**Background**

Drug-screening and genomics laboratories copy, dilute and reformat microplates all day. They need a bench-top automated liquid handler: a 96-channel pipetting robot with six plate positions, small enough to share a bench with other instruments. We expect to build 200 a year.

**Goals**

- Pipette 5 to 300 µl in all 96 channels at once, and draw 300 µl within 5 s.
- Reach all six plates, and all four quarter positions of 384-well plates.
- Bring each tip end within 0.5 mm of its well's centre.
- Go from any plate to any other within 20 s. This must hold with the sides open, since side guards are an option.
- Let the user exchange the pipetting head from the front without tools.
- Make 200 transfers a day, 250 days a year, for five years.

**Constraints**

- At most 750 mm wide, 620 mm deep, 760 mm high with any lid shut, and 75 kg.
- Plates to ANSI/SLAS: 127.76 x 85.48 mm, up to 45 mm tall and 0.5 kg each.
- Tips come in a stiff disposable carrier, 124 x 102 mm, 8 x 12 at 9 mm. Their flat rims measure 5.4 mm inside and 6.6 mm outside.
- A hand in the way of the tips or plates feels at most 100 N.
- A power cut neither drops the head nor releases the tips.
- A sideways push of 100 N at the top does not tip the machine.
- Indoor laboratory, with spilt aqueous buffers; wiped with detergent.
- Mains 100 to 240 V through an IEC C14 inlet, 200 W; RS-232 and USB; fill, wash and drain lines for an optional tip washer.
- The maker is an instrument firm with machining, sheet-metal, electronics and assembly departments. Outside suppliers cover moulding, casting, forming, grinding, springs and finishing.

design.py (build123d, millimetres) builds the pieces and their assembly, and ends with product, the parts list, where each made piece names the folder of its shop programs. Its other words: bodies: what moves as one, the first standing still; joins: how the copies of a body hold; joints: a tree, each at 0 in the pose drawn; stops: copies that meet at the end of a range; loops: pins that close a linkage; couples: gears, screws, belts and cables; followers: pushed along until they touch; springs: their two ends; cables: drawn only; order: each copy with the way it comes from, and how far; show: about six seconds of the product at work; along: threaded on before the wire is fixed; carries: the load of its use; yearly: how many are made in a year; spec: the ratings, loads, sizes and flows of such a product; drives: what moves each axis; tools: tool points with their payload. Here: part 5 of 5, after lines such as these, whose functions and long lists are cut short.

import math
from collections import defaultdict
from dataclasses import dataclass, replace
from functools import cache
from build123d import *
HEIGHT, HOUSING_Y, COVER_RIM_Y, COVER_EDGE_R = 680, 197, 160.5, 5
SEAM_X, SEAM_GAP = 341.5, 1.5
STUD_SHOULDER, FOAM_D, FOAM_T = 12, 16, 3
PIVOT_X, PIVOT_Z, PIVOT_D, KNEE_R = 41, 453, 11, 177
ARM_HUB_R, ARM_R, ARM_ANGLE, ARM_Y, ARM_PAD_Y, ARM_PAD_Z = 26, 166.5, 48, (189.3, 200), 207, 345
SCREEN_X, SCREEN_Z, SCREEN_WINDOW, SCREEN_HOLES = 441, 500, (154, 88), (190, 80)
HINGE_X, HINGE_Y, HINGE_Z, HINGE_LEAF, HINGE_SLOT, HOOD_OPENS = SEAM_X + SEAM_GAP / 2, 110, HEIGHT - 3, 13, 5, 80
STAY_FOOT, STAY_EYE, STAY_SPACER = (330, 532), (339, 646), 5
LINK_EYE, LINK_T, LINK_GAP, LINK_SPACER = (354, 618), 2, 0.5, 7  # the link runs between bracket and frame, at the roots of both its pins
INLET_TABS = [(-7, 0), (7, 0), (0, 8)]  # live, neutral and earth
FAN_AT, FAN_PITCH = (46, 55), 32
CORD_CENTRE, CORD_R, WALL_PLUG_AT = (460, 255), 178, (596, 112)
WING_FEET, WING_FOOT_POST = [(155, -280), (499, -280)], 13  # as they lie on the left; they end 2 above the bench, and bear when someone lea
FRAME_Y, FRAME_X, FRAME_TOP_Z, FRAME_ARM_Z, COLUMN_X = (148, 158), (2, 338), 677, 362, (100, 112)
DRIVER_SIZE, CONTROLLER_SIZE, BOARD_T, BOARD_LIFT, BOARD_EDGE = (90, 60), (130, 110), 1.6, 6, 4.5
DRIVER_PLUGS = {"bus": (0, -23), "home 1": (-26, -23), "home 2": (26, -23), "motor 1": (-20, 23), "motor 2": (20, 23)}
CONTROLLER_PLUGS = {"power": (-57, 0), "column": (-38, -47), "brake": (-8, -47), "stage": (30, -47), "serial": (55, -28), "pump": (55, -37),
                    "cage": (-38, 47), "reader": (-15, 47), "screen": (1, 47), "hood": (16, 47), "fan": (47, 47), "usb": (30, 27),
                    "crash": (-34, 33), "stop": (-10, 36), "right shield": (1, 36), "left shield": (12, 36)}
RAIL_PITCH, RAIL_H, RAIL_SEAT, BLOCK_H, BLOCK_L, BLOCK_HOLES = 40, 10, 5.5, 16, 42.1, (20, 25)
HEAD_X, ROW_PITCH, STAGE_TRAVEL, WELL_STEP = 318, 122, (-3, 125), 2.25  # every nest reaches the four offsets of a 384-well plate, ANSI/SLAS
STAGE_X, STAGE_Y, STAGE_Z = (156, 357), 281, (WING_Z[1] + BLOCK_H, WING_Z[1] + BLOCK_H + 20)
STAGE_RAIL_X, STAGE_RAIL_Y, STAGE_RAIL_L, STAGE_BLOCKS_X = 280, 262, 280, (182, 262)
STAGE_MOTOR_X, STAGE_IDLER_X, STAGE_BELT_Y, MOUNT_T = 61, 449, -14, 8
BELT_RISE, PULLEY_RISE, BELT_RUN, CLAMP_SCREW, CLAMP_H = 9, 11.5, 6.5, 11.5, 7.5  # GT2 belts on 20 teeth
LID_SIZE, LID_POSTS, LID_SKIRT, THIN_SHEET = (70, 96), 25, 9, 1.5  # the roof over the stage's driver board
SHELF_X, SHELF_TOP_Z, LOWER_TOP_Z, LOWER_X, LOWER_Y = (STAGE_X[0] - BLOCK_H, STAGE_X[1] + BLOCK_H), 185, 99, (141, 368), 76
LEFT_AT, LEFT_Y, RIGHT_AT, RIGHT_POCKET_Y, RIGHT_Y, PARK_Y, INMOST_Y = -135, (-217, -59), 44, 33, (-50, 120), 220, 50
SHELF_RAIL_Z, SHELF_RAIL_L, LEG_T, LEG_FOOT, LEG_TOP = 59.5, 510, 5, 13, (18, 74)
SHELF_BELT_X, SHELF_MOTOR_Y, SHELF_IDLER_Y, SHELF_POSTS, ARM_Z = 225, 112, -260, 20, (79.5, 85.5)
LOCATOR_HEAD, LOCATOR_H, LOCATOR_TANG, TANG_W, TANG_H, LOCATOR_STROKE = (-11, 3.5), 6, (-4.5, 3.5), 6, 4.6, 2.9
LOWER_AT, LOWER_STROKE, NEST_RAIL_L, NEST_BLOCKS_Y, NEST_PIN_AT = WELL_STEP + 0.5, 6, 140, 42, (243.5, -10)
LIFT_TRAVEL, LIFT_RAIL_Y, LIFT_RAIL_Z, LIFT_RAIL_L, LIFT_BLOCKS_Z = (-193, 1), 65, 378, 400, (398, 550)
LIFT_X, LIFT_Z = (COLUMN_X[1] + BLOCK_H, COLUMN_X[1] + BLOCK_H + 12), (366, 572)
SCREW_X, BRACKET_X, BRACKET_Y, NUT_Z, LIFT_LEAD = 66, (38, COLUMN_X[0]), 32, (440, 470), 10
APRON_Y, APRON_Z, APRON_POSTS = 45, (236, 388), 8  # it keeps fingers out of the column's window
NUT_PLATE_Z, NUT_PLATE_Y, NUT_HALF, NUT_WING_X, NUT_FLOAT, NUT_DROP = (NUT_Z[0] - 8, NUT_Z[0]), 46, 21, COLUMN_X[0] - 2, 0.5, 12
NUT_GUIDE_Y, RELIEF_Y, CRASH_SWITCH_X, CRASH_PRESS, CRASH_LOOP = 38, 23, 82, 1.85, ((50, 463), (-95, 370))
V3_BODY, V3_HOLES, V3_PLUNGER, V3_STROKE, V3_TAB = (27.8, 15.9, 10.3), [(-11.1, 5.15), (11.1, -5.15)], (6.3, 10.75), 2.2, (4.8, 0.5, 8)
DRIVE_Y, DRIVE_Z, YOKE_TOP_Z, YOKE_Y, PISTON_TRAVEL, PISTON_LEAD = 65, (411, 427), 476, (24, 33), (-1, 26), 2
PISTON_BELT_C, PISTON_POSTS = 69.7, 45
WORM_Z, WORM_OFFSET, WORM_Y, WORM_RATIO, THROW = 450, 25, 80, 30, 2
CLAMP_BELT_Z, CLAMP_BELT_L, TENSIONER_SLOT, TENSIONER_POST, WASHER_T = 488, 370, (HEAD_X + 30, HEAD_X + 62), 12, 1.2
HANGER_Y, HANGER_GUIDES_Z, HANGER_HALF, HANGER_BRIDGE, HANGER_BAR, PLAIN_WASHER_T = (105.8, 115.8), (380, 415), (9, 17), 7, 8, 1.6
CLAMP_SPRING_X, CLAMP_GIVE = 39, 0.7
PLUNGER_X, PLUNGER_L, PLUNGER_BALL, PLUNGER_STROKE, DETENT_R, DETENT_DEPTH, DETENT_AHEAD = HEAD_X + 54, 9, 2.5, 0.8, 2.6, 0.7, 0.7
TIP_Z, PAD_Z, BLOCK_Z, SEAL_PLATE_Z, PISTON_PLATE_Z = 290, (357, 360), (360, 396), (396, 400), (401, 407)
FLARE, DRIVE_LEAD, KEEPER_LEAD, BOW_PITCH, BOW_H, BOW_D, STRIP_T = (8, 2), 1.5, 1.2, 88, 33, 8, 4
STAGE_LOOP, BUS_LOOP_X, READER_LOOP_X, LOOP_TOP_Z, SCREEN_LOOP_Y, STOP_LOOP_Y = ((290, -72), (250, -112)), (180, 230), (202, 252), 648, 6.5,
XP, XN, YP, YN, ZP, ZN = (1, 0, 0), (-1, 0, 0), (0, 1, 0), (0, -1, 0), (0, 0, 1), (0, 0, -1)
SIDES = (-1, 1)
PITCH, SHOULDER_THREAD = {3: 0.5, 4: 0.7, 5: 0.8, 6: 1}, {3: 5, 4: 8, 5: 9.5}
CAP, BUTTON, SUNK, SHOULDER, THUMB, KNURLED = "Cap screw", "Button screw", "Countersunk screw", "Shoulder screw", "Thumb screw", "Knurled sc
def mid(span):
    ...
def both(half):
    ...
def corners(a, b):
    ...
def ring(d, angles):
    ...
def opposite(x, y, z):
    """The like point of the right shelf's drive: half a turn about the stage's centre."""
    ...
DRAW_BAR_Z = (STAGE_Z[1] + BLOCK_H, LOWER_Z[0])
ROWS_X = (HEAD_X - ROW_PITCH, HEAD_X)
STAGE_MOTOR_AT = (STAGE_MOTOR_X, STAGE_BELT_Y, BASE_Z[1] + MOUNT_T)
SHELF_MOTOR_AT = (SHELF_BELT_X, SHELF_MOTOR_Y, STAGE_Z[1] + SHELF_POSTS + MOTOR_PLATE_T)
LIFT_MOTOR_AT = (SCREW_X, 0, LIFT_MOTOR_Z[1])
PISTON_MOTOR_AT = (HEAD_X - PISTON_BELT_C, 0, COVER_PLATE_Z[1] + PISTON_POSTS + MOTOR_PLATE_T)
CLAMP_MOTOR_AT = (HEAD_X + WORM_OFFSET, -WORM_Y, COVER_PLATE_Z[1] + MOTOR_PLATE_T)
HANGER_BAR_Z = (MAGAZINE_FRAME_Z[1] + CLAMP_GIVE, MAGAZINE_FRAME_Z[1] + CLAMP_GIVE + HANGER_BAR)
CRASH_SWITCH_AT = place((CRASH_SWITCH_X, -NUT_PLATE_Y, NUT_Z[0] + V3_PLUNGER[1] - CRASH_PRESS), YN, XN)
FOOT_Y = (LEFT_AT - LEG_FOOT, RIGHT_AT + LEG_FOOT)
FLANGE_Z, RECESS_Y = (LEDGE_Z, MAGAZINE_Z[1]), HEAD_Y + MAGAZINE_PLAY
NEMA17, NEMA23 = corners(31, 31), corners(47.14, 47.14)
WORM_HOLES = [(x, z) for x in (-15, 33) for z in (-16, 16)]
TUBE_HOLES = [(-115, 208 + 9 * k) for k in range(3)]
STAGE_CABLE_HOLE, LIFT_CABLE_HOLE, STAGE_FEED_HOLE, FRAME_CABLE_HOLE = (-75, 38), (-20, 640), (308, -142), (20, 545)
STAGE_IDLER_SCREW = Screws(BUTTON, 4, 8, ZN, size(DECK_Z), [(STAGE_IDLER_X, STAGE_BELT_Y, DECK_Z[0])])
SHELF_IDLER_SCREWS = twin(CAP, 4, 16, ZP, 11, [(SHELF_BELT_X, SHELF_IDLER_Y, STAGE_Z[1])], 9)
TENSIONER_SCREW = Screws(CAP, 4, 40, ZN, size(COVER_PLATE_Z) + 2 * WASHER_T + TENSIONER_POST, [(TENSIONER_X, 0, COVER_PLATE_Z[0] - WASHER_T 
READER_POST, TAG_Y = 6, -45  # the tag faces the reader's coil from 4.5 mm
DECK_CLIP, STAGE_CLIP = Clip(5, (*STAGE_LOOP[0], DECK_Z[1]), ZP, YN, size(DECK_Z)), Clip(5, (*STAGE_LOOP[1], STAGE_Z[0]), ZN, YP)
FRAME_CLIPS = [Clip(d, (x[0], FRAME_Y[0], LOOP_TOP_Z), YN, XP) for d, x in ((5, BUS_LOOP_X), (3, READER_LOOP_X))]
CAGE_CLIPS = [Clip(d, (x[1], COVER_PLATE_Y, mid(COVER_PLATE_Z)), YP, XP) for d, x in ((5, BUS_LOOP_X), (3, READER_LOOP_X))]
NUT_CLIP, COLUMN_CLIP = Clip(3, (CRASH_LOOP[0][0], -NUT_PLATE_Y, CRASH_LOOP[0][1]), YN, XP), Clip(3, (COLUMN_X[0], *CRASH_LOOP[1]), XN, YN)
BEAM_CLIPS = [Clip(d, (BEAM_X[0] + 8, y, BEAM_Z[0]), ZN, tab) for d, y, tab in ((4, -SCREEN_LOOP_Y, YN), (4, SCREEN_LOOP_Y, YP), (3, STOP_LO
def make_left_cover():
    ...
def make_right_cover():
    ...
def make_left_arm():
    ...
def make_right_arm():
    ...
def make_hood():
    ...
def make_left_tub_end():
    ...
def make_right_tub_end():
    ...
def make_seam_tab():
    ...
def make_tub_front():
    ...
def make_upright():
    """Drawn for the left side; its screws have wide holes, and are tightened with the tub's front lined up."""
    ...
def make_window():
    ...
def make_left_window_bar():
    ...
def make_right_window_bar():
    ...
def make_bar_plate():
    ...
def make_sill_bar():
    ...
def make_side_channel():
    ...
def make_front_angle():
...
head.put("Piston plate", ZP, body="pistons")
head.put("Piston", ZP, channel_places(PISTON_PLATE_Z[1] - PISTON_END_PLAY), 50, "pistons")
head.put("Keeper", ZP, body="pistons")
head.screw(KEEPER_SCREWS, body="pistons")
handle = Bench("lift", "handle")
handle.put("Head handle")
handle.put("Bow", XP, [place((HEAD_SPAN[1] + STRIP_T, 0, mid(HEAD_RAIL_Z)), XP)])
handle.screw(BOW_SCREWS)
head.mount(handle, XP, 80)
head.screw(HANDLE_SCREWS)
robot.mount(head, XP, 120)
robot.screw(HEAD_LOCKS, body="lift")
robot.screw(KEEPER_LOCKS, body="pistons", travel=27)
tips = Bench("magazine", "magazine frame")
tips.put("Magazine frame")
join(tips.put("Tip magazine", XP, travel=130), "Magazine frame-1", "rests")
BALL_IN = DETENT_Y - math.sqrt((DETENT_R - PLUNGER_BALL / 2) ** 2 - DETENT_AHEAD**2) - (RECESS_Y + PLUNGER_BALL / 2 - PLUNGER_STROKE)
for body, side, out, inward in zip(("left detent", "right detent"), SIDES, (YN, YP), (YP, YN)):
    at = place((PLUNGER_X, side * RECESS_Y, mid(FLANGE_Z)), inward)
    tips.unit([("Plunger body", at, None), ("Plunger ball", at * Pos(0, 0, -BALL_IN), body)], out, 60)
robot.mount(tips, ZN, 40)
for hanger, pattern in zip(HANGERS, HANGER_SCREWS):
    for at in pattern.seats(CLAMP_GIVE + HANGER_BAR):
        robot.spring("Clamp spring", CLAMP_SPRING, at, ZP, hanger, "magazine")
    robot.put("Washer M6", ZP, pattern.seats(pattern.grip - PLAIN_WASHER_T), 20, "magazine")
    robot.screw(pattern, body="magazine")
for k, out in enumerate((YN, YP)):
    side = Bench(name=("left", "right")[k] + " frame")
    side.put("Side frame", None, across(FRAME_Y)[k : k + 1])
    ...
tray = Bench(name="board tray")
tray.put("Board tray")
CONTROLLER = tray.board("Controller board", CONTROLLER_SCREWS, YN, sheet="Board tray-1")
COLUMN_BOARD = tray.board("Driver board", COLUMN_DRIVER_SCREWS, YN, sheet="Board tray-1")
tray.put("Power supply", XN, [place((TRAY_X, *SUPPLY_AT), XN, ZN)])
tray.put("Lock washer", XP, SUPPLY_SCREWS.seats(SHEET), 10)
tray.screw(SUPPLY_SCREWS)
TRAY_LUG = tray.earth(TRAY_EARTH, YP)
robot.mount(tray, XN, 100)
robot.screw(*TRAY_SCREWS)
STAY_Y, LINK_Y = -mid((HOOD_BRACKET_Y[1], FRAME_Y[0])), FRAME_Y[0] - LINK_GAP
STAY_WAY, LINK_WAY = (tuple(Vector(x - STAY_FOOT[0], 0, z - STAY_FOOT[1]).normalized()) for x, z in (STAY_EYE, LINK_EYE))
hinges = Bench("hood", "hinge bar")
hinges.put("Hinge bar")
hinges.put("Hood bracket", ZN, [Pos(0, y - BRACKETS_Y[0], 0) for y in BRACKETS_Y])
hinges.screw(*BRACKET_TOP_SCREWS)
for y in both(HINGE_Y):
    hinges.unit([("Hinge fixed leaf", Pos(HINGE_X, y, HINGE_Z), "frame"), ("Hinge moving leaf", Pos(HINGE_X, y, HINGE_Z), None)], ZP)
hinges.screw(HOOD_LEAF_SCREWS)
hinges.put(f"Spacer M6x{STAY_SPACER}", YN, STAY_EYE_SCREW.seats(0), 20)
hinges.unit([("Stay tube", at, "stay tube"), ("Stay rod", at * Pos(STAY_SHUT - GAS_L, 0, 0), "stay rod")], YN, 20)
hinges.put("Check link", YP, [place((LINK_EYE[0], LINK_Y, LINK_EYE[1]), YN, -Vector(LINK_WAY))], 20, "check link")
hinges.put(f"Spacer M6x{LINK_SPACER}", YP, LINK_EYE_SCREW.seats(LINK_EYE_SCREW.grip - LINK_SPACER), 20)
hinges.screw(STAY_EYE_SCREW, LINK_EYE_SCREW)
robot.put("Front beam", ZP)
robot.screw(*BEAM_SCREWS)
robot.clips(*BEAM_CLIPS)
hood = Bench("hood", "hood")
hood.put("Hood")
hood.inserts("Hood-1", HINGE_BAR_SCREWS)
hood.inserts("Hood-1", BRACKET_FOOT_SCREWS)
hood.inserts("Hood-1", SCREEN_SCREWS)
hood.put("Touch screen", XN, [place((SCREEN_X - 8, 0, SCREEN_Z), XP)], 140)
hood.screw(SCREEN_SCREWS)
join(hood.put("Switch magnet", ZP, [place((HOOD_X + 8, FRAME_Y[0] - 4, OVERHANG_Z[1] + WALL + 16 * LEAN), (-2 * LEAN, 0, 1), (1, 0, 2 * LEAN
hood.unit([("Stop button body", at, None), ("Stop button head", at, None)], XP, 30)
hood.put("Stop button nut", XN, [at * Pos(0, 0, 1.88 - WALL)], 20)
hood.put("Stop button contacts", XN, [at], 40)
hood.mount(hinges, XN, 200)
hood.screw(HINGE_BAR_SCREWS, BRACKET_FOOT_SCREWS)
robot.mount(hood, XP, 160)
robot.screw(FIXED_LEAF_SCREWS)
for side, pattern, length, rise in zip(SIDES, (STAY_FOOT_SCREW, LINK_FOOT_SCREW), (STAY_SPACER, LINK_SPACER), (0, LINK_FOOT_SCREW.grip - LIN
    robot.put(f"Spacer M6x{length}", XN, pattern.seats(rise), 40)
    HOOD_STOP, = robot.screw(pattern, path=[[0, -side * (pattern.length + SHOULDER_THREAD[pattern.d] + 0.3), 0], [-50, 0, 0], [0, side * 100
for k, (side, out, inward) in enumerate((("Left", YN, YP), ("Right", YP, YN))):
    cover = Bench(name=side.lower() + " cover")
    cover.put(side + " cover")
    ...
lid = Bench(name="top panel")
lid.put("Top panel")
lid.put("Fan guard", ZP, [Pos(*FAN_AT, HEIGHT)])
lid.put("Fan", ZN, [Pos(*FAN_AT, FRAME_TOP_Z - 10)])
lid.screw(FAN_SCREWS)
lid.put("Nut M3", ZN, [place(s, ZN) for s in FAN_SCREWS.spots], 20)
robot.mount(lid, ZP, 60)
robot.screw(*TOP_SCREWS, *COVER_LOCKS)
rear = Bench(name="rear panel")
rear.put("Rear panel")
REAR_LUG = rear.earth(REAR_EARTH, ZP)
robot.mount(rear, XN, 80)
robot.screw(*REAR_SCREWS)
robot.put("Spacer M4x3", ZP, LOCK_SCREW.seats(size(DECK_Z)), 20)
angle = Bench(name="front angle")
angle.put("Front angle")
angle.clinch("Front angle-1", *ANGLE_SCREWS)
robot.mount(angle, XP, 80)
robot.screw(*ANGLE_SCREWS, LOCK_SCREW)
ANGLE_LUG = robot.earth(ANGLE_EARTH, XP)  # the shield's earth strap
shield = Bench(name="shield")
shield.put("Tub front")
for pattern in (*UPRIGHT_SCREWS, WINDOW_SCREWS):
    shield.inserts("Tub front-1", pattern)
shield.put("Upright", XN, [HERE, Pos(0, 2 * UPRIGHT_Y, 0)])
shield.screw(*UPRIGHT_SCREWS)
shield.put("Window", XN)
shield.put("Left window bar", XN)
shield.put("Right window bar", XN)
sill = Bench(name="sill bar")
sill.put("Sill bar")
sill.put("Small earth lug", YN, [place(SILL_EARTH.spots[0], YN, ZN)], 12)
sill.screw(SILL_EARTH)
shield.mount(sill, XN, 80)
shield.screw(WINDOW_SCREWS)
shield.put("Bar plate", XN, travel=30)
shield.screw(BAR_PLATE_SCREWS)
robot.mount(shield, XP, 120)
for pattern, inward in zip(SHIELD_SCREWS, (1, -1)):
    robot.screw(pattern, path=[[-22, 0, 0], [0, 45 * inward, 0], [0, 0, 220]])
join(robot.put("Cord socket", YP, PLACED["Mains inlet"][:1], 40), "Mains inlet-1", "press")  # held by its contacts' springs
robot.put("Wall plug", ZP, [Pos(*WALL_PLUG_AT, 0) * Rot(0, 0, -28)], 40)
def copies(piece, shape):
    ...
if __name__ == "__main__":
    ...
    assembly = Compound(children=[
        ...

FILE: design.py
        *copies("Hood", make_hood()),  # Hood

        *copies("Insert M4", make_insert(4)),  # Insert M4
        *copies("Touch screen", make_screen()),  # Touch screen
        *copies("Switch magnet", make_slab(both(5), both(10), (0, 5))),  # Switch magnet
        *copies("Stop button body", make_stop_body()),  # Stop button body
        *copies("Stop button head", make_stop_head()),  # Stop button head
        *copies("Stop button nut", make_stop_nut()),  # Stop button nut
        *copies("Stop button contacts", make_stop_contacts()),  # Stop button contacts
        *copies("Cap screw M4x30", make_screw(*SCREW_SIZES["Cap screw M4x30"])),  # Cap screw M4x30
        *copies("Cap screw M4x25", make_screw(*SCREW_SIZES["Cap screw M4x25"])),  # Cap screw M4x25
        *copies("Left cover", make_left_cover()),  # Left cover
        *copies("Foam washer", make_sleeve(6, FOAM_D, FOAM_T)),  # Foam washer
        *copies("Hood bumper", make_slab(both(4), both(2.5), (0, SEAM_GAP + 0.1))),  # Hood bumper
        *copies("Left arm", make_left_arm()),  # Left arm
        *copies("Side channel", make_side_channel()),  # Side channel
        *copies("Clinch nut", make_clinch_nut()),  # Clinch nut
        *copies("Corner block", make_corner_block()),  # Corner block
        *copies("Left tub end", make_left_tub_end()),  # Left tub end
        *copies("Cable clip", make_cable_clip()),  # Cable clip
        *copies("Right cover", make_right_cover()),  # Right cover
        *copies("Right arm", make_right_arm()),  # Right arm
        *copies("Right tub end", make_right_tub_end()),  # Right tub end
        *copies("Seam tab", make_seam_tab()),  # Seam tab
        *copies("Top panel", make_top_panel()),  # Top panel
        *copies("Countersunk screw M3x20", make_screw(*SCREW_SIZES["Countersunk screw M3x20"])),  # Countersunk screw M3x20
        *copies("Fan guard", make_fan_guard()),  # Fan guard
        *copies("Fan", make_fan()),  # Fan
        *copies("Button screw M3x20", make_screw(*SCREW_SIZES["Button screw M3x20"])),  # Button screw M3x20
        *copies("Nut M3", make_nylon_nut()),  # Nut M3
        *copies("Rear panel", make_rear_panel()),  # Rear panel
        *copies("Spacer M4x3", make_sleeve(4.2, 8, 3)),  # Spacer M4x3
        *copies("Front angle", make_front_angle()),  # Front angle
        *copies("Thumb screw M4x16", make_screw(*SCREW_SIZES["Thumb screw M4x16"])),  # Thumb screw M4x16
        *copies("Button screw M4x16", make_screw(*SCREW_SIZES["Button screw M4x16"])),  # Button screw M4x16
        *copies("Tub front", make_tub_front()),  # Tub front
        *copies("Upright", make_upright()),  # Upright
        *copies("Insert M5", make_insert(5)),  # Insert M5
        *copies("Window", make_window()),  # Window
        *copies("Left window bar", make_left_window_bar()),  # Left window bar
        *copies("Right window bar", make_right_window_bar()),  # Right window bar
        *copies("Bar plate", make_bar_plate()),  # Bar plate
        *copies("Sill bar", make_sill_bar()),  # Sill bar
        *copies("Small earth lug", make_slab((-3, 11), both(3), (0, 0.8), [(0, 0)], 3.2)),  # Small earth lug
        *copies("Shoulder screw 6x10", make_screw(*SCREW_SIZES["Shoulder screw 6x10"])),  # Shoulder screw 6x10
        *copies("Cord socket", make_cord_socket()),  # Cord socket
        *copies("Wall plug", make_wall_plug()),  # Wall plug
    ])


# ---------------------------------------------------------------- the product
ALU, SHEET_ALU, COVER_PAINT = "aluminium 6061-T6", "aluminium 5052-H32", "#cfd0d2 paint"
MADE = {
    ("ABS", COVER_PAINT): ["Left cover", "Right cover", "Left arm", "Right arm", "Hood", "Left tub end", "Right tub end", "Tub front", "Left window bar", "Right window bar"],
    (ALU, COVER_PAINT): ["Plinth", "Port panel", "Connector panel", "Sill bar", "Upright"],
    (SHEET_ALU, COVER_PAINT): ["Top panel"],
    ("steel DC01", COVER_PAINT): ["Rear panel"],
    (SHEET_ALU, "aluminium"): ["Side channel", "Front angle"],
    ("galvanised steel DX51D", "zinc steel"): ["Seam tab", "Board tray"],
    ("steel DC01", "#161617 paint"): ["Belly plate", "Driver lid", "Apron"],
    (ALU, "#161617 anodised aluminium"): ["Base", "Deck", "Slot rim", "Shuttle", "Column plate", "Stage plate", "Right shelf", "Draw bar", "Motor plate", "Bar plate"],
    (ALU, "#35201f anodised aluminium"): ["Left shelf", "Lower nests", "Belt arm"],
    (ALU, "aluminium"): ["Floor wing", "Corner block", "Side frame", "Front beam", "Hinge bar", "Hood bracket", "Motor mount", "Leg", "Fixed bearing block",
                         "Steady bearing block", "Motor shelf", "Bearing cap", "Nut bracket", "Nut plate", "Lift plate", "Cage wall", "Cover plate", "Head rail", "Drive plate", "Yoke", "Claw",
                         "Magazine frame", "Piston plate", "Keeper", "Head handle"],
    (ALU, "#8d8f8a anodised aluminium"): ["Cylinder block", "Seal plate"],
    ("stainless steel 304", "stainless steel"): ["Check link", "Splash guard", "Locator spring", "Nest spring"],
    ("spring steel", "steel"): ["Relief spring", "Clamp spring"],
    ("stainless steel 303", "stainless steel"): ["Drive post"],
    ("stainless steel 316", "stainless steel"): ["Piston"],
    ("steel C45", "blackened steel"): ["Eccentric", "Hanger"],
    ("acetal (POM)", "white plastic"): ["Locator"],
    ("acetal (POM)", "grey plastic"): ["Tube block"],
    ("acrylic", "clear"): ["Window"],
    ("silicone", "white silicone"): ["Pad"],
    ("FR4", "green"): ["Driver board", "Controller board"],
}


def thread(d, start, end, male=False, pitch=None):
    return {"male": male, "d": d, "pitch": pitch or PITCH[d], "from": list(start), "to": list(end)}


def taps(d, spots, z0, z1):
    return [thread(d, (x, y, z0), (x, y, z1)) for x, y in spots]


def bought(name, material, finish, grams, threads=None, **more):
    return {"bought": name, "material": material, "finish": finish, "grams": grams, **({"threads": threads} if threads else {}), **more}


def screw_entry(kind, d, length):
    if kind == SHOULDER:
        return bought(f"shoulder screw {d + 1} x {length}, M{d}", "alloy steel 12.9", "blackened steel", round(0.2 * d * (1 + d * length / 12), 1), [thread(d, (0, 0, -length), (0, 0, -length - SHOULDER_THREAD[d]), True)])
    if kind == KNURLED:
        return bought(f"knurled thumb screw M{d} x {length}, with collar, head 16 x 9.5", "stainless steel", "stainless steel", 10, [thread(d, (0, 0, 0), (0, 0, -length), True)])
    if kind == THUMB:
        return bought(f"knurled thumb screw M{d} x {length}", "steel", "black steel", 6, [thread(d, (0, 0, 0), (0, 0, -length), True)])
    return {"bought": f"{ {CAP: 'ISO4762', BUTTON: 'ISO7380', SUNK: 'ISO10642'}[kind]} M{d}x{length}", "finish": "stainless steel"}


def belt(centres, teeth=20, form="endless"):
    return bought(f"timing belt round-tooth 2 mm, 6 wide, {form}, {round(2 * centres + 2 * teeth)} long", "rubber", "black rubber", round(centres / 80, 1), flexible=True)


def pulley(teeth, bore, grams):
    return bought(f"flanged GT2 belt pulley with hub, {teeth} teeth, for 6 mm, bore {bore}", "aluminium 6061", "aluminium", grams, [thread(3, (0, bore / 2, 3.5), (0, pitch_r(teeth) + 1.6, 3.5))])


RAIL, LARGE, SMALL = "profile rail and carriage miniature 15, cut to length, 4.61 kN", "hybrid stepper, NEMA 23 frame, 56 long, D shaft 8, 1.2 N m, 2 A, with plug", "hybrid stepper, NEMA 17 frame, 40 long, D shaft 5, 0.42 N m, 1.5 A, with plug"
LIFT_SET, PISTON_SET = "ball screw and nut 12 x 10, thread 267 long, 6.3 kN", "ground ball screw and preloaded nut 12 x 2, thread 64 long, 2.4 kN"
WORM_SET, MICROSWITCH = "worm gearbox 30:1, 25 mm centres, 6 N m, input shaft at both ends", "snap-action microswitch V3, plunger, 5 A 250 V, tabs 4.8"
ANGULAR, IDLER, BRAKE = "angular contact ball bearing 7000, 10 x 26 x 8, sealed", "flanged GT2 idler on two ball bearings, with M4 stud", "spring-applied brake 1 N m, 24 V, bore 8, 56 x 29"
HINGE, STAY = "stainless butt hinge 50 x 40", "gas spring with eyes 6/15, stroke 40, length 145, 100 N"
CORD = "three-core mains cord set 250 V 10 A, C13 connector and earthed plug"
LOCK_THREAD = [thread(10, (0, 0, 20), (0, 0, 36), True, 1)]
PANEL_THREAD = [thread(12, (0, 0, 0), (0, 0, -14), True, 1)]
SPACERS = ((3, 3), (3, 5), (3, BOARD_LIFT), (3, LID_POSTS), (4, 3), (4, READER_POST), (4, APRON_POSTS), (4, TENSIONER_POST), (5, SHELF_POSTS), (5, PISTON_POSTS), (6, LINK_SPACER), (6, STAY_SPACER), (6, WING_FOOT_POST))
SENSOR = "convergent reflective photo switch, {} sensing, 2.5 to 8 mm, 5 to 24 V, NPN"
REED, STOP_BUTTON = "reed switch 24 V 0.5 A, closes within 20 mm of its magnet", "emergency stop button 16 mm, 30 mm head, twist release, 2 NC"
PLUNGER = "ball plunger M4 x 9, slot, steel, 4 to 9 N"
BOUGHT = {
    **{name: screw_entry(*sizes) for name, sizes in SCREW_SIZES.items()},
    **{name: {"bought": f"ISO2338 {d}x{length}"} for name, (d, length) in DOWEL_SIZES.items()},
    **{f"Spacer M{d}x{n}": bought(f"aluminium round spacer M{d} x {n}, plain, outside {2 * d}", "aluminium", "aluminium", round(0.006 * d * d * n, 1)) for d, n in SPACERS},
    "Insert M4": {"bought": "INSERT M4x8"},
    "Insert M5": {"bought": "INSERT M5x8"},
    "Set screw": {"bought": "ISO4026 M3x4"},
    "Nut M3": {"bought": "ISO10511 M3"},
    "Clinch nut": {"bought": "CLINCH M4"},
    "Standoff": {"bought": "STANDOFF M3x8"},
    **{f"P-clip {d}": bought(f"nylon P-clip {d} mm, 10 wide, M4, black", "PA6", "black plastic", 0.6) for d in (3, 4, 5)},
    "Nut M4": {"bought": "ISO4032 M4"},
    "Lock washer": {"bought": "DIN137 M4"},
    "Lock nut": {"bought": "ISO4035 M10x1"},
    "O-ring": {"bought": "ORING 4x1.5", "material": "rubber FKM"},
    "Panel nut": bought("hex lock nut M12x1, 15 across flats, 2.5 high", "brass", "nickel", 1.6, [thread(12, (0, 0, 0), (0, 0, 2.5), pitch=1)]),
    "Pivot washer": bought("fender washer 4.3 x 20 x 1.2", "stainless steel", "stainless steel", 2.8),
    "Bearing spacer": bought("ground bearing spacer 10 x 14.5 x 5", "steel", "steel", 3.3),
    "Foot": bought("rubber foot with stud 25 x 10, M6 x 12", "rubber", "black rubber", 12, [thread(6, (0, 0, 0), (0, 0, 12), True)]),
    "Wing foot": bought("rubber foot with stud 25 x 10, M6 x 20", "rubber", "black rubber", 14, [thread(6, (0, 0, 0), (0, 0, 20), True)]),
    "Buffer": bought("rubber foot with stud 10 x 8, M4 x 10, 4 kg", "rubber", "black rubber", 2.2, [thread(4, (0, 0, 0), (0, 0, 10), True)]),
    "Shelf buffer": bought("rubber buffer 15 x 15 M4, one stud 10 mm", "rubber", "black rubber", 5.5, [thread(4, (0, 0, 0), (0, 0, 10), True)]),
    "Washer M6": {"bought": "ISO7089 M6"},
    "Foam washer": bought("self-adhesive foam washer 6 x 16 x 3", "EPDM foam", "black foam", 0.08),
    "Plunger body": bought(PLUNGER, "mild steel", "blackened steel", 0.67, [thread(4, (0, 0, -PLUNGER_L), (0, 0, 0), True)]),
    "Plunger ball": bought(PLUNGER, "hardened steel", "hardened steel", 0.064),
    "Bow": bought("bow handle 8 mm, 88 centres, 33 high, M4", "aluminium", "#161617 anodised aluminium", 18, taps(4, [(x, 0) for x in both(BOW_PITCH / 2)], 0, 10)),
    "Hood bumper": bought("self-adhesive bumper 8 x 5 x 1.6", "rubber", "black rubber", 0.08),
    "Cable clip": bought("self-adhesive cable clip 24 x 18", "PA6", "white plastic", 1.9),
    **{name: bought(RAIL, "bearing steel", "ground steel", round(1.06 * length)) for name, length in (("Stage rail", STAGE_RAIL_L), ("Shelf rail", SHELF_RAIL_L), ("Nest rail", NEST_RAIL_L), ("Lift rail", LIFT_RAIL_L))},
    "Rail carriage": bought(RAIL, "bearing steel", "ground steel", 59, taps(3, corners(*BLOCK_HOLES), BLOCK_H, BLOCK_H - 4)),
    "Large stepper": bought(LARGE, "laminated steel", "black paint", 690),
    "Large stepper shaft": bought(LARGE, "stainless steel 303", "ground steel", 10),
    "Small stepper": bought(SMALL, "laminated steel", "black paint", 290, taps(3, NEMA17, 0, -4.5)),
    "Small stepper shaft": bought(SMALL, "stainless steel 303", "ground steel", 4.4),
    "Pulley 20x5": pulley(20, 5, 6),
    "Pulley 20x8": pulley(20, 8, 4.6),
    "Pulley 40x8": pulley(40, 8, 22),
    "Idler stud": bought(IDLER, "steel", "steel", 4.5, taps(4, [(0, 0)], 0, 7)),
    "Idler wheel": bought(IDLER, "aluminium", "aluminium", 3),
    "Belt clamp": bought("toothed belt clamp for GT2, 6 mm", "aluminium", "#161617 anodised aluminium", 4.2, taps(3, [(x, 0) for x in both(6)], 0, -CLAMP_H)),
    "Stage belt clamp": bought("toothed belt clamp for GT2, 6 mm, countersunk holes", "aluminium", "#161617 anodised aluminium", 4),
    "Stage belt": belt(STAGE_IDLER_X - STAGE_MOTOR_X, form="open"),
    "Shelf belt": belt(SHELF_MOTOR_Y - SHELF_IDLER_Y, form="open"),
    "Piston belt": belt(PISTON_BELT_C + 0.3, 30),
    "Clamp belt": belt(CLAMP_BELT_L / 2 - 20),
    "Lift screw": bought(LIFT_SET, "bearing steel", "bright steel", 274, LOCK_THREAD),
    "Lift nut": bought(LIFT_SET, "bearing steel", "grey steel", 137),
    "Piston screw": bought(PISTON_SET, "bearing steel", "bright steel", 84, LOCK_THREAD),
    "Piston nut": bought(PISTON_SET, "bearing steel", "grey steel", 60),
    "Angular bearing inner ring": bought(ANGULAR, "bearing steel", "steel", 6),
    "Angular bearing outer ring": bought(ANGULAR, "bearing steel", "steel", 14),
    "Steady bearing inner ring": {"bought": "BEARING 608"},
    "Steady bearing outer ring": {"bought": "BEARING 608"},
    "Roller inner ring": {"bought": "BEARING 626"},
    "Roller outer ring": {"bought": "BEARING 626"},
    "Brake": bought(BRAKE, "mild steel S235", "zinc steel", 305),
    "Brake rotor": bought(BRAKE, "steel", "black steel", 25),
    "Lift coupling": bought("clamp beam coupling 8 to 8, 25 x 28, 2 N m", "aluminium", "aluminium", 30),
    "Clamp coupling": bought("clamp beam coupling 5 to 5, 16 x 23, 0.5 N m", "aluminium", "aluminium", 10),
    "Worm housing": bought(WORM_SET, "aluminium", "aluminium", 170, taps(4, WORM_HOLES, 14, 7)),
    "Worm wheel": bought(WORM_SET, "bronze", "brass", 105),
    "Worm": bought(WORM_SET, "steel", "steel", 33),
    "Ball bush": bought("linear ball bush 10 x 19 x 29, standard, 372 N", "bearing steel", "steel", 30),
    "Guide rod": bought(f"hardened and ground shaft 10 h6 x {ROD_L}", "hardened shaft steel", "ground steel", 83),
    "Tip magazine": bought("magazine of 96 disposable tips, 300 microlitres, in a glass-filled grid", "PP", "white plastic", 190),
    "Home switch": bought(SENSOR.format("top"), "PBT", "black plastic", 3),
    "Side home switch": bought(SENSOR.format("side"), "PBT", "black plastic", 3),
    "Crash switch body": bought(MICROSWITCH, "PBT", "black plastic", 6.1),
    "Crash switch plunger": bought(MICROSWITCH, "PBT", "red plastic", 0.1),
    **{name: bought(REED, "PBT", "black plastic", 3) for name in ("Hood switch", "Shield switch")},
    "Stop button body": bought(STOP_BUTTON, "PA6", "black plastic", 5, [thread(16, (0, 0, -9.5), (0, 0, -0.5), True, 1)]),
    "Stop button head": bought(STOP_BUTTON, "PA6", "red plastic", 6),
    "Stop button nut": bought(STOP_BUTTON, "PA6", "grey plastic", 1.5, [thread(16, (0, 0, -5.9), (0, 0, -2), pitch=1)]),
    "Stop button contacts": bought(STOP_BUTTON, "PA6", "grey plastic", 5),
    "Switch magnet": bought("self-adhesive neodymium block magnet 20 x 10 x 5", "steel", "nickel", 7.5),
    "RFID reader": bought("RFID reader module 13.56 MHz, 5 V, serial", "ABS", "black plastic", 8),
    "RFID tag": bought("on-metal RFID tag 12 x 7", "ABS", "black plastic", 0.2),
    "Flat cable": bought("ribbon cable, 20 ways", "PVC", "#8a7f7c plastic", 8, flexible=True),
    "Power supply": bought("enclosed power supply 24 V 200 W, 8.8 A, 100 to 240 V, 215 x 115 x 30", "aluminium", "aluminium", 660, taps(4, corners(150, 50), 0, 4.5)),
    "Mains inlet": bought("C14 power entry module 250 V 10 A, with two-pole mains switch and T4A fuse", "PA6", "black plastic", 30),
    "Inlet boot": bought("push-on insulating boot for a C14 power entry module", "rubber", "black rubber", 10),
    "Cord socket": bought(CORD, "PVC", "white plastic", 30),
    "Wall plug": bought(CORD, "PVC", "white plastic", 30),
    "Serial socket": bought("D-sub socket DE-9, RS-232", "steel", "nickel", 7),
    "Pump socket": bought("D-sub socket DA-15", "steel", "nickel", 10),
    "USB socket": bought("round panel USB socket M12", "PBT", "black plastic", 5, PANEL_THREAD),
    "Fluid coupling": bought("panel quick-disconnect coupling with valve, compression nut for 6 mm tube", "acetal", "#d9cba6 plastic", 6, PANEL_THREAD),
    "Fluid plug": bought("quick-disconnect insert with hose barb", "brass", "brass", 4),
    "Earth lug": bought("ring terminal M4", "copper", "tin", 0.9),
    "Small earth lug": bought("ring terminal M3", "copper", "tin", 0.6),
    "Fan": bought("brushless cooling fan 24 V 1.2 W, 40 mm frame, 11 m3/h", "PBT", "black plastic", 17),
    "Fan guard": bought("wire fan guard 40", "steel", "chrome", 5),
    "Touch screen": bought("7 inch colour touch screen module, 5 V 2.5 W, serial", "glass", "black glass", 330),
    "Hinge fixed leaf": bought(HINGE, "stainless steel", "stainless steel", 23),
    "Hinge moving leaf": bought(HINGE, "stainless steel", "stainless steel", 18),
    "Stay tube": bought(STAY, "mild steel S235", "black paint", 45),
    "Stay rod": bought(STAY, "steel C35", "chrome", 23),
}


def joint(name, kind, on, at, axis, travel=None, moves=None, **more):
    return {"name": name, "type": kind, "on": on, "moves": moves or name, "at": list(at), "axis": list(axis), **({"range": list(travel)} if travel else {}), **more}


LEFT_TRAVEL, RIGHT_TRAVEL = (-PARK_Y - LEFT_AT, INMOST_Y - LEFT_AT), (-INMOST_Y - RIGHT_AT, PARK_Y - RIGHT_AT)
PARKED = {"left shelf": LEFT_TRAVEL[0] + WELL_STEP, "right shelf": RIGHT_TRAVEL[1]}  # here the lower nests are centred under the head
BELT_RATIO = 360 / (20 * 2)  # degrees of a 20-tooth pulley for each mm
IDLER_AT = SHELF_IDLER_SCREWS[0].spots[0]
JOINTS = [
    joint("stage", "slide", "frame", (mid(STAGE_BLOCKS_X), -STAGE_RAIL_Y, STAGE_Z[0]), XP, STAGE_TRAVEL),
    joint("stage rotor", "hinge", "frame", STAGE_MOTOR_AT, ZP),
    joint("stage idler", "hinge", "frame", STAGE_IDLER_SCREW.spots[0], ZP),
    joint("left shelf", "slide", "stage", (SHELF_X[0], FOOT_Y[0], SHELF_RAIL_Z), YP, LEFT_TRAVEL, after={"right shelf": RIGHT_TRAVEL[1]}),

    joint("left shelf rotor", "hinge", "stage", SHELF_MOTOR_AT, ZP),
    joint("left shelf idler", "hinge", "stage", IDLER_AT, ZP),
    joint("right shelf", "slide", "stage", (SHELF_X[1], FOOT_Y[1], SHELF_RAIL_Z), YP, RIGHT_TRAVEL, after={"left shelf": LEFT_TRAVEL[0]}),
    joint("right shelf rotor", "hinge", "stage", opposite(*SHELF_MOTOR_AT), ZP),
    joint("right shelf idler", "hinge", "stage", opposite(*IDLER_AT), ZP),
    joint("lower nests", "slide", "stage", (mid(STAGE_X), LOWER_AT, DRAW_BAR_Z[0]), YP, (-LOWER_STROKE, 0)),
    *[joint(body, "slide", nest, on(at, 0, 0, 0), tuple(at.x_axis.direction), (-LOCATOR_STROKE, 0)) for body, nest, at in LOCATOR_SLIDES],
    joint("lift", "slide", "frame", (LIFT_X[0], 0, mid(LIFT_BLOCKS_Z)), ZP, LIFT_TRAVEL, after=PARKED),
    joint("lift rotor", "hinge", "frame", LIFT_MOTOR_AT, ZP),
    joint("nut", "slide", "lift", (SCREW_X, 0, NUT_Z[0]), ZP, (-NUT_DROP, 0), holds_by="load"),  # the lift's weight keeps it shut
    joint("crash switch", "slide", "lift", on(CRASH_SWITCH_AT, *V3_PLUNGER, V3_BODY[2] / 2), ZP, (-CRASH_PRESS, round(V3_STROKE - CRASH_PRESS, 2))),
    joint("pistons", "slide", "lift", (HEAD_X, 0, DRIVE_Z[0]), ZP, PISTON_TRAVEL),
    joint("piston screw", "hinge", "lift", (HEAD_X, 0, PISTON_SHOULDER), ZP),
    joint("piston rotor", "hinge", "lift", PISTON_MOTOR_AT, ZP),
    joint("clamp", "hinge", "lift", (HEAD_X, -WORM_Y, WORM_Z), YP, (0, 180), "left eccentric"),
    joint("left worm", "hinge", "lift", CLAMP_MOTOR_AT, ZP),
    joint("right worm", "hinge", "lift", (HEAD_X + WORM_OFFSET, WORM_Y, WORM_Z), ZP),
    joint("clamp idler", "hinge", "lift", TENSIONER_SCREW.spots[0], ZP),
    joint("right eccentric", "hinge", "lift", (HEAD_X, WORM_Y, WORM_Z), YP),
    *[joint(name + " roller", "hinge", name + " eccentric", (HEAD_X, side * mid(HANGER_Y), WORM_Z + THROW), YP) for name, side in zip(("left", "right"), SIDES)],
    *[joint(name, "slide", "lift", (HEAD_X, side * mid(HANGER_Y), HANGER_GUIDES_Z[0]), ZP, (-2 * THROW, 0)) for name, side in zip(HANGERS, SIDES)],
    joint("magazine", "slide", "left hanger", (HEAD_X, -mid(HANGER_Y), HANGER_BAR_Z[0]), ZP, (0, CLAMP_GIVE), after={"clamp": 180}, holds_by="load"),  # the pad presses it down against its springs
    *[joint(name + " detent", "slide", "magazine", (PLUNGER_X, side * RECESS_Y, mid(FLANGE_Z)), (0, side, 0), (0, round(PLUNGER_STROKE - BALL_IN, 2))) for name, side in zip(("left", "right"), SIDES)],
    joint("hood", "hinge", "frame", (HINGE_X, 0, HINGE_Z), YN, (0, HOOD_OPENS), holds_by=["Stay tube-1", "Stay rod-1"]),  # the gas spring lifts it from about 20 degrees on
    joint("check link", "hinge", "hood", (LINK_EYE[0], LINK_Y, LINK_EYE[1]), YP),
    joint("stay rod", "hinge", "frame", (STAY_FOOT[0], STAY_Y, STAY_FOOT[1]), YP),
    joint("stay tube", "slide", "stay rod", (STAY_FOOT[0], STAY_Y, STAY_FOOT[1]), STAY_WAY, (0, round(STAY_OPEN - STAY_SHUT, 2))),
    *[joint(side + " arm", "hinge", "frame", (PIVOT_X, y, PIVOT_Z), YN, (0, ARM_ANGLE), holds_by="hand") for side, y in zip(("left", "right"), both(ARM_Y[0]))],
]
COUPLES = [
    {"follows": "stage rotor", "drive": "stage", "ratio": -BELT_RATIO, "between": ["Pulley 20x8-1", "Stage belt clamp-1"], "belt": "Stage belt-1"},
    {"follows": "stage idler", "drive": "stage rotor", "between": ["Idler wheel-1", "Pulley 20x8-1"], "belt": "Stage belt-1"},
    {"follows": "left shelf rotor", "drive": "left shelf", "ratio": -BELT_RATIO, "between": ["Pulley 20x5-1", "Belt clamp-1"], "belt": "Shelf belt-1"},
    {"follows": "left shelf idler", "drive": "left shelf rotor", "between": ["Idler wheel-2", "Pulley 20x5-1"], "belt": "Shelf belt-1"},
    {"follows": "right shelf rotor", "drive": "right shelf", "ratio": BELT_RATIO, "between": ["Pulley 20x5-2", "Belt clamp-2"], "belt": "Shelf belt-2"},
    {"follows": "right shelf idler", "drive": "right shelf rotor", "between": ["Idler wheel-3", "Pulley 20x5-2"], "belt": "Shelf belt-2"},
    {"follows": "lift rotor", "drive": "lift", "ratio": -360 / LIFT_LEAD, "between": ["Lift screw-1", "Lift nut-1"], "unit": True},
    {"follows": "piston screw", "drive": "pistons", "ratio": -360 / PISTON_LEAD, "between": ["Piston screw-1", "Piston nut-1"], "unit": True},
    {"follows": "piston rotor", "drive": "piston screw", "between": ["Pulley 20x5-3", "Pulley 40x8-1"], "belt": "Piston belt-1"},
    {"follows": "left worm", "drive": "clamp", "ratio": WORM_RATIO, "between": ["Worm-1", "Worm wheel-1"], "unit": True},
    {"follows": "right worm", "drive": "left worm", "between": ["Pulley 20x5-5", "Pulley 20x5-4"], "belt": "Clamp belt-1"},
    {"follows": "clamp idler", "drive": "left worm", "between": ["Idler wheel-4", "Pulley 20x5-4"], "belt": "Clamp belt-1"},
    {"follows": "right eccentric", "drive": "right worm", "ratio": 1 / WORM_RATIO, "between": ["Worm wheel-2", "Worm-2"], "unit": True},
]


def cable(d, finish, bend=3.5, **runs):
    """Straight runs, named by the body that carries them, with a bend of so many diameters at each corner."""
    points = [(body, Vector(p)) for body, run in runs.items() for p in run]
    legs = [b - a for (_, a), (_, b) in zip(points, points[1:])]
    through = [(*points[0], legs[0])]
    for k, ((body, corner), before, after) in enumerate(zip(points[1:], legs, legs[1:])):
        room = min(before.length * (0.95 if k == 0 else 0.49), after.length * (0.95 if k == len(legs) - 2 else 0.49))
        reach = min(bend * d * math.tan(math.radians(before.get_angle(after) / 2)), room)
        through += [(body, corner - before.normalized() * reach, before), (body, corner + after.normalized() * reach, after)]
    through.append((*points[-1], legs[-1]))
    return {"d": d, "finish": finish, "through": [[body, [round(v, 1) for v in p], [round(v, 3) for v in way.normalized()]] for body, p, way in through]}


def run(start, *moves):
    """From start, each move sets some of x, y and z, as in "x8 z640"; a point is gone to as it is."""
    points = [tuple(start)]
    for move in moves:
        if isinstance(move, str):
            words = {word[0]: float(word[1:]) for word in move.split()}
            move = [words.get(axis, v) for axis, v in zip("xyz", points[-1])]
        points.append(tuple(move))
    return points


def driver(board, name):
    return on(board, *DRIVER_PLUGS[name], BOARD_T)


def control(name):
    return on(CONTROLLER, *CONTROLLER_PLUGS[name], BOARD_T)


def into(point, **stand_off):
    """The last two points of a run that enters a plug square."""
    return tuple(stand_off.get(axis, v) for axis, v in zip("xyz", point)), point


def through(clip, **ends):
    """The corners before and after a clip, on the line through its eye."""
    (axis, values), = ends.items()
    return [tuple(value if name == axis else v for name, v in zip("xyz", clip.eye)) for value in values]


def terminal(k):
    return on(PLACED["Power supply"][0], 105, (k - 4) * 9.5, 18)


LARGE_PLUGS, SMALL_PLUGS = [on(at, 0, -34.2, -51) for at in PLACED["Large stepper"]], [on(at, 0, -27.15, -35) for at in PLACED["Small stepper"]]
(STAGE_EYE, LEFT_EYE, RIGHT_EYE, LIFT_EYE), (PISTON_EYE, CLAMP_EYE) = PLACED["Home switch"], PLACED["Side home switch"]
INLET = PLACED["Mains inlet"][0]
GREY, BLACK, EARTH = "grey rubber", "black rubber", "green rubber"
CABLES = [
    cable(7, "white plastic", 25, frame=run(on(INLET, 0, -14, 48), "y290", "x70 y370 z3.6", "x160 y433", *[(CORD_CENTRE[0] + x, CORD_CENTRE[1] + y, 3.6) for x, y in ring(2 * CORD_R, range(80, -21, -20))],
                                           *[on(PLACED["Wall plug"][0], 0, y, 8) for y in (40, 0)])),
    cable(2.5, "brown rubber", frame=run(on(INLET, *INLET_TABS[0], -24), "y113", "x16 z200", *into(terminal(0), z=240))),
    cable(2.5, "blue rubber", frame=run(on(INLET, *INLET_TABS[1], -24), "y103.5", "x16 z200", *into(terminal(1), z=240))),
    cable(2.5, EARTH, frame=run(on(INLET, *INLET_TABS[2], -24), "y132", *into(PANEL_LUG, y=132))),
    cable(2.5, EARTH, frame=run(PANEL_LUG, "x37 y140 z85", "y128", "x22 z200", *into(TRAY_LUG, x=22))),
    cable(2.5, EARTH, frame=run(TRAY_LUG, "x8", *into(terminal(2), z=TRAY_LUG[2]))),
    cable(2.5, EARTH, frame=run(TRAY_LUG, "x16 y138", "z225", REAR_LUG)),
    cable(2.5, EARTH, frame=run(ANGLE_LUG, "x499 z37", "y-255", "z100", "x518", "z66", *into(on(PLACED["Small earth lug"][0], 10, 0, 0.8), y=-215, z=66))),
    cable(3, BLACK, frame=run(terminal(5), "z255", "y10", "z442.5", *into(on(CONTROLLER, CONTROLLER_PLUGS["power"][0], -2.5, BOARD_T), x=16))),
    cable(3, "red rubber", frame=run(terminal(8), "z262", "y5 x12", "z447.5", *into(on(CONTROLLER, CONTROLLER_PLUGS["power"][0], 2.5, BOARD_T), x=12))),
    cable(5, GREY, frame=run(control("column"), "x7", *into(driver(COLUMN_BOARD, "bus"), x=7))),
    cable(5, GREY, frame=run(control("stage"), "x7", "y-112 z350", "z240", "y-85 z170", "z100", "x40 z38", "x125", *through(DECK_CLIP, x=(170, 350))),
          stage=run(*through(STAGE_CLIP, x=(350, 215)), "y-142", "x308", "z93", *into(driver(STAGE_BOARD, "bus"), z=93))),
    cable(5, GREY, frame=run(control("cage"), "x7", "y-39 z640", "x140", "y100 z668", *through(FRAME_CLIPS[0], z=(672, 385))),
          lift=run(*through(CAGE_CLIPS[0], z=(385, 550)), "x168 y8", "z479", *into(driver(CAGE_BOARD, "bus"), x=168))),
    cable(3, BLACK, frame=run(control("reader"), "x13", "y-32 z640", "x160", "y100 z666", *through(FRAME_CLIPS[1], z=(668, 378))),
          lift=run(*through(CAGE_CLIPS[1], z=(378, 560)), "x177 y72", "z380", *into(on(PLACED["RFID reader"][0], 35, 0, 4), x=177))),
    cable(4, BLACK, frame=run(control("screen"), "x9", "y-26 z640", "x190", *through(BEAM_CLIPS[0], x=(280, 338))),
          hood=run((362, -SCREEN_LOOP_Y, 600), "x400 z640", *into((SCREEN_X - 18, -SCREEN_LOOP_Y, SCREEN_Z + 20), x=400))),
    cable(3, BLACK, frame=run(control("hood"), "x13", "y-7 z640", "x125", "y128", "x280", "z420", *into(on(PLACED["Hood switch"][0], 12, 0, 4), z=420))),
    cable(3, BLACK, frame=run(control("crash"), "x17", "z535", "x70", "y-95", *through(COLUMN_CLIP, z=(505, 325))),
          lift=run(*through(NUT_CLIP, z=(325, 492)), *into(on(CRASH_SWITCH_AT, -9, -15, V3_BODY[2] / 2), z=492))),
    cable(1.5, BLACK, lift=run(on(CRASH_SWITCH_AT, 21, -1.5, V3_BODY[2] / 2), "x55", (*NUT_CLIP.eye[:2], NUT_CLIP.eye[2] + 12))),
    cable(3, BLACK, frame=run(control("stop"), "x5", "y-1 z640", "x190", *through(BEAM_CLIPS[2], x=(280, 338))),
          hood=run((362, STOP_LOOP_Y, 600), "x400 z640", *into(on(PLACED["Stop button contacts"][0], 4.4, 6.65, -34), x=400))),
    *[cable(3, BLACK, frame=run(on(at, 12, 0, 4), "x50", (FRAME_CABLE_HOLE[0], side * 174, 280), f"z{FRAME_CABLE_HOLE[1]}", f"y{side * 120}", f"x4 y{control(name)[1]}", *into(control(name), x=4)))
      for at, side, name in zip(PLACED["Shield switch"], SIDES, ("left shield", "right shield"))],
    *[cable(1.5, finish, frame=run(on(CONTROLLER, CONTROLLER_PLUGS["fan"][0] + s, CONTROLLER_PLUGS["fan"][1], BOARD_T), "x16", f"z{655 - s}", *into((FAN_AT[0] - 20, FAN_AT[1] - s, FRAME_TOP_Z - 5), x=16)))
      for finish, s in (("red rubber", -1.25), (BLACK, 1.25))],
    cable(3, BLACK, frame=run(control("brake"), "x13", "y-120 z355", "z255", "y-60 z180", *into(on(PLACED["Brake"][0], 0, 28, 15), y=-60))),
    cable(4, GREY, frame=run(control("serial"), "x9", "y-127 z360", "z150", "x30 y60", *into(on(PLACED["Serial socket"][0], 0, 0, -9), y=90))),
    cable(4, GREY, frame=run(control("pump"), "x15", "y-133 z365", "z130", "x20 y60", *into(on(PLACED["Pump socket"][0], 0, 0, -9), y=110))),
    cable(4, BLACK, frame=run(control("usb"), "x6", "y-141", "z115", "x14 y50", *into(on(PLACED["USB socket"][0], 0, 0, -18), y=100))),
    cable(4, BLACK, frame=run(on(PLACED["USB socket"][1], 0, 0, -18), "y125", "x80 z140", "y70 z200", "z640", "x70 y-13", "x190", *through(BEAM_CLIPS[1], x=(280, 338))),
          hood=run((362, SCREEN_LOOP_Y, 600), "x400 z640", *into((SCREEN_X - 18, SCREEN_LOOP_Y, SCREEN_Z + 20), x=400))),
    cable(4, BLACK, frame=run(LARGE_PLUGS[0], "y-75", "x14 z200", "y-20 z240", "z328", *into(driver(COLUMN_BOARD, "motor 1"), x=14))),
    cable(4, BLACK, frame=run(LARGE_PLUGS[1], "y-138", "x14", "z328", *into(driver(COLUMN_BOARD, "motor 2"), x=14))),
    cable(3, BLACK, frame=run(on(STAGE_EYE, -12, 0, 4), "x280 z33", "x160", "x122 y125", "y-93 z38", "x30", "x15 z200", *into(driver(COLUMN_BOARD, "home 1"), x=15))),
    cable(3, BLACK, frame=run(on(LIFT_EYE, 0, 5, 4), "z600", "x135 y-20 z615", "z640", "x24", "y-139", "z282", *into(driver(COLUMN_BOARD, "home 2"), x=15))),
    cable(4, BLACK, stage=run(SMALL_PLUGS[0], "y170", "z42", "x190 y110", "y-198", "x262", "z89", *into(driver(STAGE_BOARD, "motor 1"), z=89))),
    cable(4, BLACK, stage=run(SMALL_PLUGS[1], "y-155", "x304 z89", *into(driver(STAGE_BOARD, "motor 2"), z=89))),
    cable(3, BLACK, stage=run(on(LEFT_EYE, 12, 0, 2), "x262", "y-244 z89", *into(driver(STAGE_BOARD, "home 1"), z=89))),

    cable(3, BLACK, stage=run(on(RIGHT_EYE, -12, 0, 2), "x265", "y190", "z43", "x200 y100", "y-179", "x260", "z89", *into(driver(STAGE_BOARD, "home 2"), z=89))),
    cable(4, BLACK, lift=run(SMALL_PLUGS[3], "y-42", "x300 y-50", "x162", *into(driver(CAGE_BOARD, "motor 1"), x=162))),
    cable(4, BLACK, lift=run(SMALL_PLUGS[2], "x162", *into(driver(CAGE_BOARD, "motor 2"), x=162))),
    cable(3, BLACK, lift=run(on(PISTON_EYE, 12, 0, 4), "x200", "x159 y-26", *into(driver(CAGE_BOARD, "home 1"), x=159))),
    cable(3, BLACK, lift=run(on(CLAMP_EYE, -12, 0, 4), "z494", "x295", "x262 z450", "y85", "x185", "x159 y26", *into(driver(CAGE_BOARD, "home 2"), x=159))),
    # Tubes, not cables: fill, wash and drain, up to the block where a washer or reservoir is connected
    *[cable(6, "clear", frame=run(on(at, 0, 0, -22), f"y{y}", f"x{x} z{z - 45}", *into((COLUMN_X[1] + 22, hole_y, z), x=x)))
      for at, (hole_y, z), x, y in zip(PLACED["Fluid coupling"], TUBE_HOLES, (76, 66, 56), (-110, -120, -130))],
]

product = {
    "name": "96-channel liquid handler with six-position stage",
    "yearly": 200,
    "pieces": {**{name: {"folder": name.lower().replace(" ", "_"), "material": material, "finish": finish} for (material, finish), names in MADE.items() for name in names}, **BOUGHT},
    "bodies": dict(BODIES),
    "joins": JOINS,
    "joints": JOINTS,
    "couples": COUPLES,
    "followers": [{"joint": "lower nests", "between": ["Draw bar-1", "Belt arm-1"], "toward": 1}, {"joint": "crash switch", "between": ["Crash switch plunger-1", "Nut plate-1"], "toward": -1}],
    "springs": SPRINGS,
    "loops": [
        *[{"between": [name + " hanger", name + " roller"], "type": "slot", "at": [HEAD_X, side * mid(HANGER_Y), WORM_Z + THROW], "axis": list(YP), "along": list(XP)} for name, side in zip(("left", "right"), SIDES)],
        {"between": ["stay tube", "hood"], "at": [STAY_EYE[0], STAY_Y, STAY_EYE[1]], "axis": list(YP)},
        {"between": ["check link", "frame"], "type": "slot", "at": [STAY_FOOT[0], LINK_Y - LINK_T / 2, STAY_FOOT[1]], "axis": list(YP), "along": list(LINK_WAY)},
    ],
    "stops": [{"joint": "hood", "at": HOOD_OPENS, "between": ["Check link-1", HOOD_STOP]}],
    "drives": [  # at the drivers' 1.5 A, the stage's at 0.9 A, where its 26 is to be tested: rated is what motor and belt give at that speed, peak what the stage's hold at rest; the others hold more than their peak, a shelf's 420 / 6.37 = 66
        {"joint": "stage", "by": ["Large stepper-1", "Large stepper shaft-1"], "rated": 26, "peak": 85, "speed": 150},
        {"joint": "left shelf", "by": ["Small stepper-1", "Small stepper shaft-1"], "rated": 26, "peak": 47, "speed": 200},
        {"joint": "right shelf", "by": ["Small stepper-2", "Small stepper shaft-2"], "rated": 26, "peak": 47, "speed": 200},
        {"joint": "lift", "by": ["Large stepper-2", "Large stepper shaft-2"], "rated": 240, "peak": 336, "speed": 60, "brake": True},
        {"joint": "pistons", "by": ["Small stepper-3", "Small stepper shaft-3"], "rated": 750, "peak": 1100, "speed": 12},
        {"joint": "clamp", "by": ["Small stepper-4", "Small stepper shaft-4"], "rated": 2.4, "peak": 3.6, "speed": 60},
    ],
    "tools": [{"on": "Tip magazine-1", "at": [HEAD_X, 0, TIP_Z], "payload_kg": 0.04}, *[{"on": name + "-1", "at": [mid(ROWS_X), y, z], "payload_kg": 1} for name, y, z in (("Left shelf", LEFT_AT, SHELF_TOP_Z), ("Right shelf", RIGHT_POCKET_Y, SHELF_TOP_Z), ("Lower nests", LOWER_AT, LOWER_TOP_Z))]],
    # Mains, 100 to 240 V, 2.5 A: cord, inlet with switch and fuse, supply. The earth goes from the inlet to the connector panel's
    # stud, then to the tray's, and from there to the supply and the rear panel; a strap bonds the shield's sill bar to the base.
    # 24 V, 8.8 A, through the controller's 5 A fuse: the fan, the 5 V converter, and the stop loop, which is the stop button,
    # the hood switch and the lift's crash switch in series. The loop feeds the coils of two relays. The first holds itself in: once
    # it has dropped, only a start pulse brings it back, which the processor gives when the operator confirms. It then homes the lift,
    # and the pistons upward, which only draws air; a clamp whose switch says shut is left shut, so the tips keep their fill.
    # The pulse bridges the crash switch alone, for about 2 s, in which the lift backs up off what the tips have met.
    # The shield switches answer to magnets on the side shields, not on the arms: without shields all axes run at half speed.
    # 24 V drives, 3 A: through the first relay and 10 ohms, which the second bridges once the drivers' capacitors are charged, to the
    # brake's output and the three driver boards, each of which feeds its home switches from it and makes its own 3.3 V.
    # The processor reads the loop and the rail behind each relay, and does not start on a welded contact; an open loop also
    # disables the drivers and sets the brake without it. The brake's current passes the drivers' enable too, so a reset sets it.
    # 5 V, 1 A: processor, screen, RFID reader, and the 3.3 V regulator for RS-232 and the home inputs.
    # Column board: stage motor and lift motor. Stage board: both shelf motors. Cage board: clamp motor and piston motor.
    # Each has one eleven-core bus cable and the home switches of its motors; the stage's driver is set to 0.9 A a phase, to spare a hand, and the other five to 1.5 A. One core
    # reads their load, another carries their stall and fault outputs, which end the run. The lift's motor turns at 360 rpm at most.
    "cables": CABLES,
    "order": robot.steps,
    "show": [
        {"move": PARKED, "seconds": 0.9},
        {"move": {"left shelf": LEFT_TRAVEL[0], "stage": WELL_STEP}, "seconds": 0.3},
        {"move": {"lift": -188}, "seconds": 1.1},
        {"move": {"pistons": 24}, "seconds": 0.7},
        {"move": {"lift": 0}, "seconds": 1},
        {"move": {"left shelf": -LEFT_AT, "stage": ROW_PITCH}, "seconds": 0.9},
        {"move": {"lift": -102}, "seconds": 0.7},
        {"move": {"pistons": 0}, "seconds": 0.6},
        {"move": {"lift": 0}, "seconds": 0.7},
        {"move": {"clamp": 180, "magazine": CLAMP_GIVE}, "seconds": 0.5},
        {"move": {"hood": HOOD_OPENS}, "seconds": 0.8},
    ],
    "carries": [{"on": [name + "-1"], "newtons": 10} for name in ("Left shelf", "Right shelf", "Lower nests")],
    "spec": {
        "size": [None, None, HEIGHT], "grams": 66800, "volts": 230, "watts": 200,
        "work": [{"drive": "clamp", "by": "motor", "out": "left hanger", "travel": 2 * THROW, "newtons": 1000, "rated": 2400}],
    },
}
